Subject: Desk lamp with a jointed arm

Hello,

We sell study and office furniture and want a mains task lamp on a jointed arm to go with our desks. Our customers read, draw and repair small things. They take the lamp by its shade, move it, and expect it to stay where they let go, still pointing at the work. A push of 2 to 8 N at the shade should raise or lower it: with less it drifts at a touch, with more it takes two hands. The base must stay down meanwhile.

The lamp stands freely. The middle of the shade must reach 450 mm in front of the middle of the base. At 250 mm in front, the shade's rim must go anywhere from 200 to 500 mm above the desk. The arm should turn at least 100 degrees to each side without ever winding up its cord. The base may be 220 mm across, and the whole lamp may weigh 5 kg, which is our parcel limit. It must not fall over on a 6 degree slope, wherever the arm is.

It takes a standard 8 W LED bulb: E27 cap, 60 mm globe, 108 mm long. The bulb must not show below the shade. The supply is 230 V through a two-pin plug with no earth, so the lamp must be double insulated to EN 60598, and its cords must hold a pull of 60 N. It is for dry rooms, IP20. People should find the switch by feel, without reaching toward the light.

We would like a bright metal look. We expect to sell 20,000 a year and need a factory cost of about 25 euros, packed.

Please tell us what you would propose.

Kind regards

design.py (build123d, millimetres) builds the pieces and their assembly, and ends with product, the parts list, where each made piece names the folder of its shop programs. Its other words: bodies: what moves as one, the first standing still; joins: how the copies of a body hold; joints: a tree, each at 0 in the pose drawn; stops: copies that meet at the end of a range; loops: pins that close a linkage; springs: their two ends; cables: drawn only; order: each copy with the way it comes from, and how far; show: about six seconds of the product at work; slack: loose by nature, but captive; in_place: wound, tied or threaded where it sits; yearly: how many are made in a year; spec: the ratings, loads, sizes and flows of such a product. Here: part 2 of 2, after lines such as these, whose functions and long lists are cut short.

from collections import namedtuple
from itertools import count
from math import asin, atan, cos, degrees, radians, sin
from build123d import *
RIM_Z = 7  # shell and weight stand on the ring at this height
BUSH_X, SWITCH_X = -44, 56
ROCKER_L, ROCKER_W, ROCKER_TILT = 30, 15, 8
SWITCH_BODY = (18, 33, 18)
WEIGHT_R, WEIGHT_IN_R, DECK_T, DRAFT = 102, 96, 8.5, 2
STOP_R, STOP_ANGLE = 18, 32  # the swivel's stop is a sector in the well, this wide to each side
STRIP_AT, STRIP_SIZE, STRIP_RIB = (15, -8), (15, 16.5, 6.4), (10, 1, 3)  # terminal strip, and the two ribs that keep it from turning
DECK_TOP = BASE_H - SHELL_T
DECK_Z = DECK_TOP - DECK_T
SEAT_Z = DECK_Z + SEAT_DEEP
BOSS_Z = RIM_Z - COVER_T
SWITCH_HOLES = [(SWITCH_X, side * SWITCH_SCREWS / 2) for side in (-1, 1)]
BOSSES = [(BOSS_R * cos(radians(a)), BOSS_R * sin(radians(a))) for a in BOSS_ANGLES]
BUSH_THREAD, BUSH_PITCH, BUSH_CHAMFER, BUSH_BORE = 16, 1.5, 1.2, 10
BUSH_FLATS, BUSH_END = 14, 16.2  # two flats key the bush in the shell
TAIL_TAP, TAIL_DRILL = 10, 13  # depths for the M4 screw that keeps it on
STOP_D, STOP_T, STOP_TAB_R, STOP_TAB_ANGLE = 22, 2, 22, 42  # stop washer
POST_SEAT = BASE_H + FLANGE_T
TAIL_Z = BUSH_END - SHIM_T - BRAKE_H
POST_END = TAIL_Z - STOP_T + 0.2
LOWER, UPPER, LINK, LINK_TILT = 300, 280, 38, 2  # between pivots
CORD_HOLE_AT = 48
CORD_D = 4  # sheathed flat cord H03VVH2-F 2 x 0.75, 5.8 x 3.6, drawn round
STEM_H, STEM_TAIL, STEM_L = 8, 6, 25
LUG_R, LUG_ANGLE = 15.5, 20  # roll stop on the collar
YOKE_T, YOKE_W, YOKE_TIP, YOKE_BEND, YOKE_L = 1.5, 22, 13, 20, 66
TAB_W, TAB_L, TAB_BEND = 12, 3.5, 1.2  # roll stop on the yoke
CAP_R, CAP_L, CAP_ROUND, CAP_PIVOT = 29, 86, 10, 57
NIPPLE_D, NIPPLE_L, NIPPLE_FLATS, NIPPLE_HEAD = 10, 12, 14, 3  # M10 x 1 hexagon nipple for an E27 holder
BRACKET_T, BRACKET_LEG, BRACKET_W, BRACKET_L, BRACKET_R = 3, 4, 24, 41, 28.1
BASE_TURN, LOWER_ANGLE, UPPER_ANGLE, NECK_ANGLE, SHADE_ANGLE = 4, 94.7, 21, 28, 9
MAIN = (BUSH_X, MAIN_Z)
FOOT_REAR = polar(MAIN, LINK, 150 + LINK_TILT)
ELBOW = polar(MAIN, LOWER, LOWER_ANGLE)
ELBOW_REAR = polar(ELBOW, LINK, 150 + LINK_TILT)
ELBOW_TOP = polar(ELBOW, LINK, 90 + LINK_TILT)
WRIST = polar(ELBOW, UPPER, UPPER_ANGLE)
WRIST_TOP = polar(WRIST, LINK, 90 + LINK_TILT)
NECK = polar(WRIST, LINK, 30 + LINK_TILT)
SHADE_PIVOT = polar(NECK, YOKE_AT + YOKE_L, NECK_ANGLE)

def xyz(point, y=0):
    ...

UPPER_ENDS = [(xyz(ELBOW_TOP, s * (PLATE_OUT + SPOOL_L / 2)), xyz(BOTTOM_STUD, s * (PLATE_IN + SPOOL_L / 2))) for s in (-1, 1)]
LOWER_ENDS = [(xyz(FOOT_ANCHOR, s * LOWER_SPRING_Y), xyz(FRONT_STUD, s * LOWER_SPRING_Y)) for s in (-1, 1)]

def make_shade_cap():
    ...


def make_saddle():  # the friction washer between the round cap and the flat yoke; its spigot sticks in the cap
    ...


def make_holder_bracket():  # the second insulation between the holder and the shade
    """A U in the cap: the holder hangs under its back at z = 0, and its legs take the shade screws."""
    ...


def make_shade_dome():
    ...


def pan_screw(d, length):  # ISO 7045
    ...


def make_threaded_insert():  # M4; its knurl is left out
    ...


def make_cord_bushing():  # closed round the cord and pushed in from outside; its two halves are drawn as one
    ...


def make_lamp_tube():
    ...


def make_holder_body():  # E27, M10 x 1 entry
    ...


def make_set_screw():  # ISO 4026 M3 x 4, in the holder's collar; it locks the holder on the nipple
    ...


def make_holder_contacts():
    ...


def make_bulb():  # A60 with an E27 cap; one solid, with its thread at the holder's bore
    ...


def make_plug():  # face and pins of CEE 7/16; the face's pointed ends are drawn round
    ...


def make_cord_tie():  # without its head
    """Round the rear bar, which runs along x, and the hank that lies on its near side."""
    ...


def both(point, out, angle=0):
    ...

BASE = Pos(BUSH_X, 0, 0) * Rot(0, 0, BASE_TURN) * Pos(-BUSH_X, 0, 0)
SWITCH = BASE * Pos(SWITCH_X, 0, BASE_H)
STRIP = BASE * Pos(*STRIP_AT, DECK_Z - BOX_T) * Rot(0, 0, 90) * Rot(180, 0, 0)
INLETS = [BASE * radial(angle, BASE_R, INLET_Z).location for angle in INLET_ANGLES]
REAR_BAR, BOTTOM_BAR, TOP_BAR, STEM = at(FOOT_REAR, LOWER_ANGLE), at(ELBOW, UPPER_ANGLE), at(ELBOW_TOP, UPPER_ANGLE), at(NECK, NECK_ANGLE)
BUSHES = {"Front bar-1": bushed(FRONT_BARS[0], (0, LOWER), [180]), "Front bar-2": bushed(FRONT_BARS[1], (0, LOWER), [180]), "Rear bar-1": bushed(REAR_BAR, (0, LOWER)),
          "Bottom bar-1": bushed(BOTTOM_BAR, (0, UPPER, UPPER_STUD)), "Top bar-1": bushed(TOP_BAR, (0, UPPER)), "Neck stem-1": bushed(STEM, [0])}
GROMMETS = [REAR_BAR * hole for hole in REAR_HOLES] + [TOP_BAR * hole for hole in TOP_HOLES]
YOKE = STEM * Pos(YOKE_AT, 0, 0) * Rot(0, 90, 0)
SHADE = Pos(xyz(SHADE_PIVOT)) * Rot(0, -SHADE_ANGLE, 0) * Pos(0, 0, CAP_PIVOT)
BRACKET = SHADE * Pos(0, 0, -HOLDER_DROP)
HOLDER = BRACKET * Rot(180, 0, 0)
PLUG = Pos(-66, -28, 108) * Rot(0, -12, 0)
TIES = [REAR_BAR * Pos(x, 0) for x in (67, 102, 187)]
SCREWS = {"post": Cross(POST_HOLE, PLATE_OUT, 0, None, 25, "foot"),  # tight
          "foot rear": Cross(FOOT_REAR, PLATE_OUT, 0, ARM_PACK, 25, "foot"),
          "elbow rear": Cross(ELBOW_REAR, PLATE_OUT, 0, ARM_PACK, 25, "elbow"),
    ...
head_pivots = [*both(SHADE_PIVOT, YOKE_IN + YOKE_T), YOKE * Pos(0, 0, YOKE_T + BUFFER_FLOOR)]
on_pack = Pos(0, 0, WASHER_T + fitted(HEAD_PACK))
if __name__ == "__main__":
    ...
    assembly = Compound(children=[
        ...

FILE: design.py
        *[place * make_saddle() for place in both(SHADE_PIVOT, CAP_R, SHADE_ANGLE)],  # Saddle
        *[place * on_pack * pan_screw(4, 10) for place in head_pivots[:2]],  # Shade screw, thread lock
        SHADE * make_shade_cap(),  # Shade cap-1
        SHADE * make_shade_dome(),  # Shade dome-1
        SHADE * make_cord_bushing(),  # Cord grip-1
        BRACKET * make_holder_bracket(),  # Holder bracket-1

        *[place * make_threaded_insert() for place in both(SHADE_PIVOT, BRACKET_R - 0.15)],  # Threaded insert
        BRACKET * Pos(0, 0, BRACKET_T) * make_lamp_tube(),  # Lamp tube-1
        HOLDER * make_holder_body(),  # Lamp holder body-1
        HOLDER * make_holder_contacts(),  # Lamp holder contacts-1
        HOLDER * Pos(NIPPLE_D / 2 + 4, 0, 4) * Rot(0, 90, 0) * make_set_screw(),  # Set screw-1
        HOLDER * Pos(0, 0, 30) * make_bulb(),  # Bulb-1
        PLUG * make_plug(),  # Plug-1
        *[place * make_cord_tie() for place in TIES[:2]],  # Red tie
        TIES[2] * make_cord_tie(),  # White tie-1
    ])


# ---- The product

def copies(piece, *numbers):
    return [f"{piece}-{n}" for n in numbers]


def made(folder, material, finish, **more):
    return {"folder": folder, "material": material, "finish": finish, **more}


def bought(name, finish, material=None, grams=None, **more):
    return {"bought": name, "finish": finish, **({"material": material, "grams": grams} if material else {}), **more}


def thread(male, d, pitch, start, end):
    return {"male": male, "d": d, "pitch": pitch, "from": list(start), "to": list(end)}


def put(names, way, travel=30):
    return {"put": [names] if isinstance(names, str) else names, "from": list(way), "travel": travel}


def hinge(name, on, moves, place, axis=(0, -1, 0), **more):
    return {"name": name, "type": "hinge", "on": on, "moves": moves, "at": list(place), "axis": list(axis), **more}


def way(place, direction):
    return (place * Pos(direction)).position - place.position


def via(body, place, point, direction):
    return [body, list((place * Pos(point)).position), list(way(place, direction).normalized())]


UP, DOWN, NEAR, FAR = (0, 0, 1), (0, 0, -1), (0, -1, 0), (0, 1, 0)
WORLD, NECK_WAY, SHADE_UP = Pos(), way(YOKE, UP), way(SHADE, UP)

SCREW_NAMES = {25: "Pivot screw", 30: "Neck screw", 40: "Stud screw", 45: "Elbow screw", 50: "Main screw"}
NUMBERS = {"Wide washer": count(2)}


def take(*pieces):
    """The next copy of each piece."""
    return [f"{piece}-{next(NUMBERS.setdefault(piece, count(1)))}" for piece in pieces]


# Each cross screw's copies: those that go on from the near side, and those from the far side
SETS = {name: (take(*["Wide washer"] * c.wide, SCREW_NAMES[c.length]), take(*[c.pack.name] if c.pack else [], "Lock nut")) for name, c in SCREWS.items()}
BUSHES_OF = {name: take(*["Pivot bush"] * len(places)) for name, places in BUSHES.items()}
GROMMETS_OF = {"Rear bar-1": (0, 1), "Top bar-1": (2, 3)}


def fasten(*names):
    """The steps that put these cross screws in."""
    return [put(copy, side, 55) for name in names for half, side in zip(SETS[name], (NEAR, FAR)) for copy in half]


def fasteners(body):
    return [copy for name, c in SCREWS.items() if c.body == body for half in SETS[name] for copy in half]


def with_bushes(*names):
    return [copy for name in names for copy in (name, *BUSHES_OF[name])]


def fit_bar(name, *first):
    """A bar as a group, with its grommets and bushes."""
    grommets = [put(f"Grommet-{k + 1}", way(GROMMETS[k], UP), 8) for k in GROMMETS_OF.get(name, ())]
    bushes = [put(copy, way(place, UP), 8) for copy, place in zip(BUSHES_OF[name], BUSHES[name])]
    return {"group": name.lower(), "steps": [{"put": [name]}, *grommets, *first, *bushes]}


TUBE = "structural steel S355"  # E355 precision tube
STRIP_STEEL = "structural steel S355"  # S355MC strip
STRAIN_RELIEF = "strain relief bushing, hole 11.1 x 10, flat cord 6.2 x 3.8"  # holds 100 N
LAMP_HOLDER = "lamp holder E27, M10x1 entry, 250 V, 4 A"
PIECES = {
    "Base shell": made("base_shell", "steel DC01", "chrome"),
    "Weight": made("weight", "cast iron", "black paint", threads=[
        *[thread(False, 3, 0.5, (x, y, DECK_Z), (x, y, DECK_TOP)) for x, y in SWITCH_HOLES], thread(False, 2.5, 0.45, (*STRIP_AT, DECK_Z), (*STRIP_AT, DECK_TOP)),
        *[thread(False, 3, 0.5, (x, y, BOSS_Z), (x, y, BOSS_Z + 8)) for x, y in BOSSES]]),
    "Foot ring": made("foot_ring", "rubber EPDM", "black rubber"),
    "Bottom cover": made("bottom_cover", "PC V0", "black plastic"),
    "Wiring box": made("wiring_box", "PC-ABS V0", "black plastic"),
    "Swivel bush": made("swivel_bush", "brass C360", "brass", threads=[thread(True, BUSH_THREAD, BUSH_PITCH, (0, 0, BUSH_END + 1), (0, 0, SEAT_Z + 4))]),
    "Post": made("post", "free-cutting steel 11SMnPb30", "chrome", threads=[thread(False, 4, 0.7, (0, 0, POST_END), (0, 0, POST_END + TAIL_TAP))]),
    "Stop washer": made("stop_washer", STRIP_STEEL, "zinc steel"),
    "Foot plate": made("foot_plate", STRIP_STEEL, "chrome"),
    "Anchor plate": made("anchor_plate", STRIP_STEEL, "chrome"),
    "Anchor pin": made("anchor_pin", "cold-heading steel C10C", "nickel"),
    "Joint plate": made("joint_plate", "steel DC01", "chrome"),
    "Front bar": made("front_bar", TUBE, "chrome"),
    "Rear bar": made("rear_bar", TUBE, "chrome"),
    "Bottom bar": made("bottom_bar", TUBE, "chrome"),
    "Top bar": made("top_bar", TUBE, "chrome"),
    "Pivot bush": made("pivot_bush", "PA6", "grey plastic"),
    "Arm stop": made("arm_stop", "PA6-GF30", "grey plastic"),
    "Grommet": made("grommet", "TPU", "black plastic"),
    "Spool": made("spool", "cold-heading steel C10C", "nickel"),
    "Upper spring": made("upper_spring", "spring steel", "nickel"),
    "Lower spring": made("lower_spring", "spring steel", "nickel"),
    "Neck stem": made("neck_stem", "mild steel S235", "chrome", threads=[thread(False, 4, 0.7, (STEM_L, 0, 0), (STEM_L - 8, 0, 0))]),
    "Collar": made("collar", "zinc", "black paint"),
    "Yoke": made("yoke", STRIP_STEEL, "chrome"),
    "Buffer": made("buffer", "PA6", "grey plastic"),
    "Saddle": made("saddle", "PA6", "white plastic"),
    "Holder bracket": made("holder_bracket", "PBT-GF30 V0", "black plastic"),
    "Shade cap": made("shade_cap", "aluminium 1050-H14", "polished aluminium"),
    "Shade dome": made("shade_dome", "aluminium 1050-H14", "polished aluminium", set=True),
    "Bush nut": bought("ISO4035 M16x1.5", "zinc steel"),  # the fine series, ISO 8675; tightened to 8 N m
    "Switch housing": bought("rocker switch, screw-fixed plate 64 x 27, 1-pole, 250 V, 6 A", "white plastic", "pa66", 16),
    "Switch rocker": bought("rocker switch, screw-fixed plate 64 x 27, 1-pole, 250 V, 6 A", "white plastic", "pa66", 3),
    "Terminal strip": bought("terminal strip, 2 poles, 2.5 mm2, 450 V, 24 A", "white plastic", "pa6", 4.5),  # the cores have ferrules
    "Cord bushing": bought(STRAIN_RELIEF, "black plastic", "pa6", 1.37),
    "Cord grip": bought(STRAIN_RELIEF, "#c9a08c plastic", "pa6", 1.37),
    "Shim ring": bought("shim ring 10 x 16 x 1, steel, DIN 988", "steel", "steel strip, cold rolled", 0.96),  # greased, like the bush
    "Swivel disc spring": bought("disc spring DIN 2093 C, 20 x 10.2 x 0.5, 254 N", "blackened steel", "spring steel", 0.91, flexible=True),
    "Arm disc springs": bought("disc spring DIN 2093 B, 8 x 4.2 x 0.3, 118 N, stack of 3 in series", "nickel", "spring steel", 0.26, flexible=True),
    "Head disc springs": bought("disc spring DIN 2093 A, 8 x 4.2 x 0.4, 210 N, stack of 3 in series", "nickel", "spring steel", 0.33, flexible=True),
    "Neck disc springs": bought("disc spring DIN 2093 A, 8 x 4.2 x 0.4, 630 N, stack of 3 nested threes in series", "nickel", "spring steel", 0.99, flexible=True),
    "Spring stud": bought("ISO2338 4x35", "steel"),
    "Roll washer": bought("plastic washer M8, 8.4 x 16 x 1, thin, nylon", "white nylon", "pa66", 0.17),
    "Washer": bought("ISO7089 M4", "nickel"),
    "Wide washer": bought("large or penny washer M4, 16 x 1.2, zinc steel", "zinc steel", "mild steel", 1.8),
    "Base screw": bought("ISO7045 M3x8", "brass"),  # screws and M4 nuts of this finish are brass-plated steel
    "Strip screw": bought("nylon pan head screw M2.5 x 16", "white nylon", "pa66", 0.15, threads=[thread(True, 2.5, 0.45, (0, 0, 0), (0, 0, -16))]),
    "Pivot screw": bought("ISO7045 M4x25", "brass"),
    "Neck screw": bought("ISO7045 M4x30", "brass"),
    "Stud screw": bought("ISO7045 M4x40", "nickel"),
    "Elbow screw": bought("ISO7045 M4x45", "nickel"),  # lengths over 40 are sold as DIN 7985
    "Main screw": bought("pan head screw M4 x 50, DIN 7985", "brass", "mild steel", 4.8, threads=[thread(True, 4, 0.7, (0, 0, 0), (0, 0, -50))]),
    "Post screw, thread lock": bought("ISO7045 M4x10", "brass"),
    "Yoke screw, thread lock": bought("ISO7380 M4x16", "nickel"),  # the thread lock is a nylon patch, DIN 267-28, so that a screw can be set again
    "Shade screw, thread lock": bought("ISO7045 M4x10", "brass"),
    "Threaded insert": bought("INSERT M4x4", "brass"),
    "Lock nut": bought("ISO10511 M4", "brass"),
    "Lamp tube": bought("hexagon lamp nipple M10x1 x 12, head 14 across flats, zinc plated steel", "zinc steel", "zinc steel", 5.5,
                        threads=[thread(True, NIPPLE_D, 1, (0, 0, 0), (0, 0, -NIPPLE_L))]),
    "Lamp holder body": bought(LAMP_HOLDER, "black plastic", "pbt, glass-filled", 32, threads=[thread(False, NIPPLE_D, 1, (0, 0, 0), (0, 0, 10)), thread(False, 3, 0.5, (8, 0, 4), (5, 0, 4))]),
    "Lamp holder contacts": bought(LAMP_HOLDER, "brass", "brass", 8.5, threads=[thread(False, 26.7, 3.63, (0, 0, 52), (0, 0, 34))]),
    "Set screw": bought("ISO4026 M3x4", "zinc steel"),
    # The plug has no fuse; the bulb's driver has its own
    "Bulb": bought("LED bulb 8 W, 230 V, E27, 60 mm opal globe, 806 lm", "opal white", "pc", 36, threads=[thread(True, 26.7, 3.63, (0, 0, 23), (0, 0, 6))]),
    "Plug": bought("two-pin mains plug 2.5 A, 250 V, moulded on double-insulated flat cord 2 x 0.75 mm2, 1.5 m", "black plastic", "pvc", 14),
    "Red tie": bought("cable tie 7.6 x 200, nylon", "#a83434 plastic", "pa66", 1, flexible=True),
    "White tie": bought("cable tie 7.6 x 200, nylon, natural", "#a8a898 plastic", "pa66", 1, flexible=True),
}

# Cords: the mains cord is hanked on the rear bar; the lamp cord runs inside the rear and top bars.
# Class II, with no earth: sheath, wiring box and holder bracket stand between the cores and all metal that can be touched.
STRANDS = [(-3, 11), (1, 11), (5, 11), (5, 7), (1, 7), (-3, 7)]
LOOPS = [(220, 0, 14), (34, 2, 17), (219, 10, 10), (38, 9, 11), (217, -1, 8)]
HANK = []
for k, strand in enumerate(STRANDS):
    sense = (-1) ** k
    HANK += [via("rear bar", REAR_BAR, (x, *strand), (sense, 0, 0)) for x in (63, 191)[::sense]]
    if k < len(LOOPS):
        HANK.append(via("rear bar", REAR_BAR, LOOPS[k], (0, STRANDS[k + 1][0] - strand[0], STRANDS[k + 1][1] - strand[1])))

def inside(body, place, length, entry, leave):
    """The cord's way through a bar, from one grommet to the other."""
    return [via(body, entry, (-4, 0, 3), (1, 0, -0.9)), via(body, entry, (0, 0, -0.4), (1, 0, -0.85)), via(body, place, (CORD_HOLE_AT + 11, 0, 0), (1, 0, 0)),
            via(body, place, (length - CORD_HOLE_AT - 11, 0, 0), (1, 0, 0)), via(body, leave, (0, 0, -0.4), (1, 0, 0.85)), via(body, leave, (4, 0, 3), (1, 0, 0.9))]

MAINS_END, LAMP_END = (25, 17, 13), (-1, 9, 13)  # where the sheaths end, in the wiring box
MAINS_CORD = [via("plug", PLUG, (0, 0, 41), UP), *HANK, via("rear bar", WORLD, (-91, -12, 120), (-0.1, 0.1, -1)),
              via("base", WORLD, (-118, 4, 40), (-0.15, 0.4, -1)), via("base", WORLD, (-117, 48, 6), (0.2, 1, -0.1)), via("base", WORLD, (-98, 85, 14), (1, 0.5, 0.4)),
              via("base", INLETS[0], (0, 0, 6), DOWN), via("base", INLETS[0], (0, 0, -9), DOWN), via("base", BASE, (-24, 37, 13), (1, -0.9, 0)), via("base", BASE, (-7, 17, 13), (1, -0.3, 0)), via("base", BASE, MAINS_END, (1, 0, 0))]
LAMP_CORD = [via("base", BASE, LAMP_END, (-1, 0, 0)), via("base", BASE, (-9, 11, 13), (-1, 0.7, 0)), via("base", BASE, (-42, 35, 13), (-1, 0.1, 0)),
             via("base", INLETS[1], (0, 0, -9), UP), via("base", INLETS[1], (0, 0, 6), UP),
             via("base", WORLD, (-112, 57, 38), (0, -0.2, 1)), via("foot", WORLD, (-80, 42, 72), (0.6, 0, 1)), via("foot", WORLD, (-77, 42, 104), (-0.2, -0.1, 1)),
             via("rear bar", REAR_BAR, (30, 2, -24), (0.9, 0, 1)),
             *inside("rear bar", REAR_BAR, LOWER, *GROMMETS[:2]),
             via("rear bar", REAR_BAR, (265, 13, -12), (0.7, 1, 0)), via("elbow", WORLD, (-131, 0, 402), (0, 0, 1)), via("elbow", WORLD, (-64, 0, 454), (1, 0, 0.05)),
             *inside("top bar", TOP_BAR, UPPER, *GROMMETS[2:]),
             via("wrist", WORLD, (174, 6, 537), (1, 0.6, 0)), via("wrist", WORLD, (204, 14, 517), (1, 0, -0.8)), via("wrist", WORLD, (233, 8, 498), (1, -1, 0)),
             via("neck", WORLD, (247, -21, 516), (0, -0.3, 1)), via("yoke", WORLD, (218, -10, 595), (0, 0.1, 1)), via("shade", WORLD, (272, 0, 627), (1, 0, 0.1)),
             via("shade", SHADE, (0, 0, 6), DOWN), via("shade", HOLDER, (0, 0, 18), UP)]
TERMINALS = [via("base", SWITCH, (0, y, -SWITCH_BODY[2] - 6), (1, 0, 0)) for y in (8, -8)]
CORES = [("brown", MAINS_CORD[-1], TERMINALS[0]),  # live to the switch
         ("brown", via("base", STRIP, (-4, 5, 3.4), (0, 1, 0)), TERMINALS[1]),  # switched live
         ("blue", MAINS_CORD[-1], via("base", STRIP, (10, 20, 8), (-1, 0, -0.5)), via("base", STRIP, (4, 5, 3.4), (0, -1, 0))),  # neutral
         ("brown", via("base", BASE, LAMP_END, (1, 0, 0)), via("base", STRIP, (-4, -5, 3.4), (0, 1, 0))),
         ("blue", via("base", BASE, LAMP_END, (1, 0, 0)), via("base", STRIP, (4, -5, 3.4), (0, 1, 0))),
         ("brown", LAMP_CORD[-1], via("shade", HOLDER, (0, 0, 29), UP)),  # centre contact
         ("blue", LAMP_CORD[-1], via("shade", HOLDER, (13.5, 0, 33), UP))]  # screw shell

# Travel of the joints from the pose
SWIVEL = round(180 - STOP_ANGLE - STOP_TAB_ANGLE - degrees(asin((TAIL_Z - RIM_Z) * sin(radians(DRAFT)) / (STOP_R + 1.5))), 1)
ROLL = round(180 - LUG_ANGLE - degrees(atan(TAB_W / (YOKE_W + 2 * TAB_BEND))), 1)
SHOULDER, LIFT, NOD, TIP = (-38.6, 38), (-81.9, 55.7), (-79, 83), (-17.3, 70.7)

ROLL_STACK = ["Buffer-1", "Washer-3", "Head disc springs-3", "Yoke screw, thread lock-1"]
TIP_STACK = ["Washer", "Head disc springs", "Shade screw, thread lock"]
HOLDER_UNIT = ["Lamp holder body-1", "Lamp holder contacts-1"]

product = {
    "name": "Balanced-arm desk lamp",
    "yearly": 20000,
    "pieces": PIECES,
    # Each spring spans two bodies and is listed with one
    "bodies": {
        "base": [],
        "rocker": ["Switch rocker-1"],
        "foot": ["Post-1", "Shim ring-1", *copies("Swivel disc spring", 1, 2), "Stop washer-1", "Wide washer-1", "Post screw, thread lock-1",
                 "Anchor plate-1", "Anchor pin-1", *copies("Foot plate", 1, 2), *fasteners("foot")],
        "front bars": [*with_bushes("Front bar-1", "Front bar-2"), "Spring stud-1", *copies("Lower spring", 1, 2), *fasteners("front bars")],
        "rear bar": [*with_bushes("Rear bar-1"), *copies("Grommet", 1, 2), *copies("Red tie", 1, 2), "White tie-1"],
        "plug": ["Plug-1"],
        "elbow": [*copies("Joint plate", 1, 2), *copies("Spool", 1, 2), *fasteners("elbow")],
        "bottom bar": [*with_bushes("Bottom bar-1"), *copies("Spool", 3, 4), *copies("Upper spring", 1, 2), *fasteners("bottom bar")],
        "top bar": [*with_bushes("Top bar-1"), "Arm stop-1", *copies("Grommet", 3, 4)],
        "wrist": [*copies("Joint plate", 3, 4), *fasteners("wrist")],
        "neck": [*with_bushes("Neck stem-1"), "Collar-1", "Roll washer-1", *ROLL_STACK],
        "yoke": ["Yoke-1"],
        "shade": ["Shade cap-1", "Shade dome-1", "Cord grip-1", "Holder bracket-1", *copies("Threaded insert", 1, 2), "Lamp tube-1", *HOLDER_UNIT, "Set screw-1", "Bulb-1",
                  *[copy for piece in ("Saddle", *TIP_STACK) for copy in copies(piece, 1, 2)]]},
    "joins": [["Anchor pin-1", "Anchor plate-1", "press"], ["Shade cap-1", "Shade dome-1", "crimp"], ["Cord grip-1", "Shade cap-1", "snap"],
              *[[brass, "Holder bracket-1", "press"] for brass in copies("Threaded insert", 1, 2)],  # pressed in hot
              *[[copy, name, "press"] for name, bushes in BUSHES_OF.items() for copy in bushes],
              *[[saddle, "Shade cap-1", "press"] for saddle in copies("Saddle", 1, 2)],
              *[[bushing, "Base shell-1", "snap"] for bushing in copies("Cord bushing", 1, 2)],
              *[[f"Grommet-{k + 1}", name, "snap"] for name, ks in GROMMETS_OF.items() for k in ks],
              *[[tie, "Rear bar-1", "tie"] for tie in ("Red tie-1", "Red tie-2", "White tie-1")]],  # as sold; the user cuts them off
    # The pads of all four pivots hold each parallelogram together; holds_by names one face of each
    "joints": [
        hinge("switch", "base", "rocker", (SWITCH * Pos(0, 0, 2)).position, way(SWITCH, (-1, 0, 0)), range=[0, 2 * ROCKER_TILT]),
        hinge("swivel", "base", "foot", (BUSH_X, 0, POST_SEAT), UP, range=[BASE_TURN - SWIVEL, BASE_TURN + SWIVEL], holds_by=["Shim ring-1", "Swivel bush-1"]),
        hinge("shoulder", "foot", "front bars", xyz(MAIN), range=SHOULDER, holds_by=["Pivot bush-1", "Foot plate-1"]),
        hinge("rear", "foot", "rear bar", xyz(FOOT_REAR), range=SHOULDER, holds_by=["Pivot bush-5", "Foot plate-1"]),
        hinge("elbow", "front bars", "elbow", xyz(ELBOW), FAR, range=SHOULDER, holds_by=["Pivot bush-2", "Joint plate-1"]),
        hinge("lift", "elbow", "bottom bar", xyz(ELBOW), range=LIFT, holds_by=["Pivot bush-9", "Joint plate-1"]),
        hinge("top", "elbow", "top bar", xyz(ELBOW_TOP), range=LIFT, holds_by=["Pivot bush-15", "Joint plate-1"]),
        hinge("wrist", "bottom bar", "wrist", xyz(WRIST), FAR, range=LIFT, holds_by=["Pivot bush-11", "Joint plate-3"]),
        hinge("nod", "wrist", "neck", xyz(NECK), range=NOD, holds_by=["Pivot bush-19", "Joint plate-3"]),
        hinge("roll", "neck", "yoke", YOKE.position, NECK_WAY, range=[-ROLL, ROLL], holds_by=["Roll washer-1", "Yoke-1"]),
        hinge("tip", "yoke", "shade", xyz(SHADE_PIVOT), range=TIP, holds_by=["Saddle-1", "Yoke-1"]),
        {"name": "plug", "type": "ball", "on": "rear bar", "moves": "plug", "at": MAINS_CORD[0][1], "axis": MAINS_CORD[0][2], "slack": True}],  # it dangles on its cord
    "loops": [{"between": ["rear bar", "elbow"], "at": list(xyz(ELBOW_REAR)), "axis": FAR},
              {"between": ["top bar", "wrist"], "at": list(xyz(WRIST_TOP)), "axis": FAR}],
    "stops": [*[{"joint": "swivel", "at": BASE_TURN + s * SWIVEL, "between": ["Stop washer-1", "Weight-1"]} for s in (-1, 1)],
              *[{"joint": "roll", "at": s * ROLL, "between": ["Yoke-1", "Collar-1"]} for s in (-1, 1)],
              {"joint": "shoulder", "at": SHOULDER[0], "between": ["Rear bar-1", "Anchor plate-1"]},
              {"joint": "shoulder", "at": SHOULDER[1], "between": ["Rear bar-1", "Bottom bar-1"]},
              {"joint": "lift", "at": LIFT[0], "between": ["Arm stop-1", "Bottom bar-1"]},
              {"joint": "lift", "at": LIFT[1], "between": ["Top bar-1", "Bottom bar-1"]},
              {"joint": "tip", "at": TIP[0], "between": ["Shade dome-1", "Collar-1"]},
              {"joint": "tip", "at": TIP[1], "between": ["Shade cap-1", "Buffer-1"]}],
    "springs": [*[{"copy": f"Upper spring-{k + 1}", "from": ["elbow", list(a)], "to": ["bottom bar", list(b)]} for k, (a, b) in enumerate(UPPER_ENDS)],
                *[{"copy": f"Lower spring-{k + 1}", "from": ["foot", list(a)], "to": ["front bars", list(b)]} for k, (a, b) in enumerate(LOWER_ENDS)]],
    "cables": [*[{"d": CORD_D, "finish": "black rubber", "through": cord} for cord in (MAINS_CORD, LAMP_CORD)],
               *[{"d": 2, "finish": f"{colour} plastic", "through": points} for colour, *points in CORES]],
    # The cords are drawn through and wired before box and holder are closed, and then gripped from outside; they have no steps
    "order": [
        {"put": ["Base shell-1"]}, put("Weight-1", DOWN, 45), put("Swivel bush-1", UP, 35), put("Bush nut-1", DOWN),
        put("Post-1", UP, 40), *[put(copy, DOWN, 20) for copy in ("Shim ring-1", *copies("Swivel disc spring", 2, 1), "Stop washer-1", "Wide washer-1", "Post screw, thread lock-1")],
        put(["Switch housing-1", "Switch rocker-1"], UP, 35), put(copies("Base screw", 1, 2), UP),
        put("Wiring box-1", DOWN), put("Terminal strip-1", DOWN), put("Strip screw-1", DOWN),
        *[put(f"Cord bushing-{k + 1}", way(place, UP), 15) for k, place in enumerate(INLETS)],
        put("Foot ring-1", DOWN), put("Bottom cover-1", DOWN), put(copies("Base screw", 3, 4, 5), DOWN),
        {"group": "anchor", "steps": [{"put": ["Anchor plate-1"]}, put("Anchor pin-1", NEAR)]}, put("@anchor", UP, 35),
        put("Foot plate-1", NEAR), put("Foot plate-2", FAR), *fasten("post"),
        *[fit_bar(name) for name in ("Front bar-1", "Front bar-2", "Rear bar-1", "Bottom bar-1", "Neck stem-1")],
        fit_bar("Top bar-1", put("Arm stop-1", way(TOP_BAR, (1, 0, 0)), 15)),
        {"group": "front bars", "steps": [{"put": ["@front bar-2"]}, put("Spring stud-1", NEAR, 40), put("@front bar-1", NEAR)]},
        put("@rear bar-1", UP), *fasten("foot rear"), put("Joint plate-1", NEAR), put("Joint plate-2", FAR), *fasten("elbow rear"),
        put("@bottom bar-1", (1, 0, 0)), put("@front bars", (1, 0, 0), 40), *fasten("main", "elbow"),
        put("@top bar-1", UP), put(copies("Spool", 1, 3), NEAR), put(copies("Spool", 2, 4), FAR), *fasten("elbow top", "stud"),
        put("Joint plate-3", NEAR), put("Joint plate-4", FAR), *fasten("wrist", "wrist top"), put("@neck stem-1", NECK_WAY), *fasten("neck"),
        *[put(copy, NECK_WAY, 20) for copy in ("Collar-1", "Roll washer-1", "Yoke-1", *ROLL_STACK)],
        {"group": "holder", "steps": [{"put": ["Holder bracket-1"]}, put("Threaded insert-1", NEAR, 10), put("Threaded insert-2", FAR, 10), put("Lamp tube-1", SHADE_UP, 35),
                                      put(HOLDER_UNIT, -SHADE_UP, 60), put("Set screw-1", way(HOLDER, (1, 0, 0)), 15)]},
        {"group": "shade", "steps": [{"put": ["Shade cap-1"]}, put("Shade dome-1", SHADE_UP, 180), put("@holder", -SHADE_UP, 180), put("Cord grip-1", SHADE_UP, 15),
                                     put("Saddle-1", NEAR), put("Saddle-2", FAR)]},
        put("@shade", NECK_WAY, 60), *[put(f"{piece}-{k}", side) for k, side in ((1, NEAR), (2, FAR)) for piece in TIP_STACK],
        put("Bulb-1", -SHADE_UP, 150), put(copies("Lower spring", 1, 2), (1, 0, 0)), put(copies("Upper spring", 1, 2), UP),
        put("Plug-1", NEAR), {"put": ["Red tie-1", "Red tie-2", "White tie-1"], "in_place": "tied"}],
    "show": [{"move": {"switch": 2 * ROCKER_TILT}, "seconds": 0.4}, {"light": True, "seconds": 0.5},
             {"move": {"shoulder": -35, "lift": -30}, "seconds": 1.5}, {"move": {"swivel": -40, "nod": 20, "roll": 25}, "seconds": 1.3},
             {"move": {"shoulder": 20, "lift": 20, "swivel": 20, "roll": -20}, "seconds": 1.6},
             {"move": {"shoulder": 0, "lift": 0, "swivel": 0, "nod": 0, "roll": 0}, "seconds": 1.2}],
    "spec": {"volts": 230, "watts": 8, "ip": 20},
}
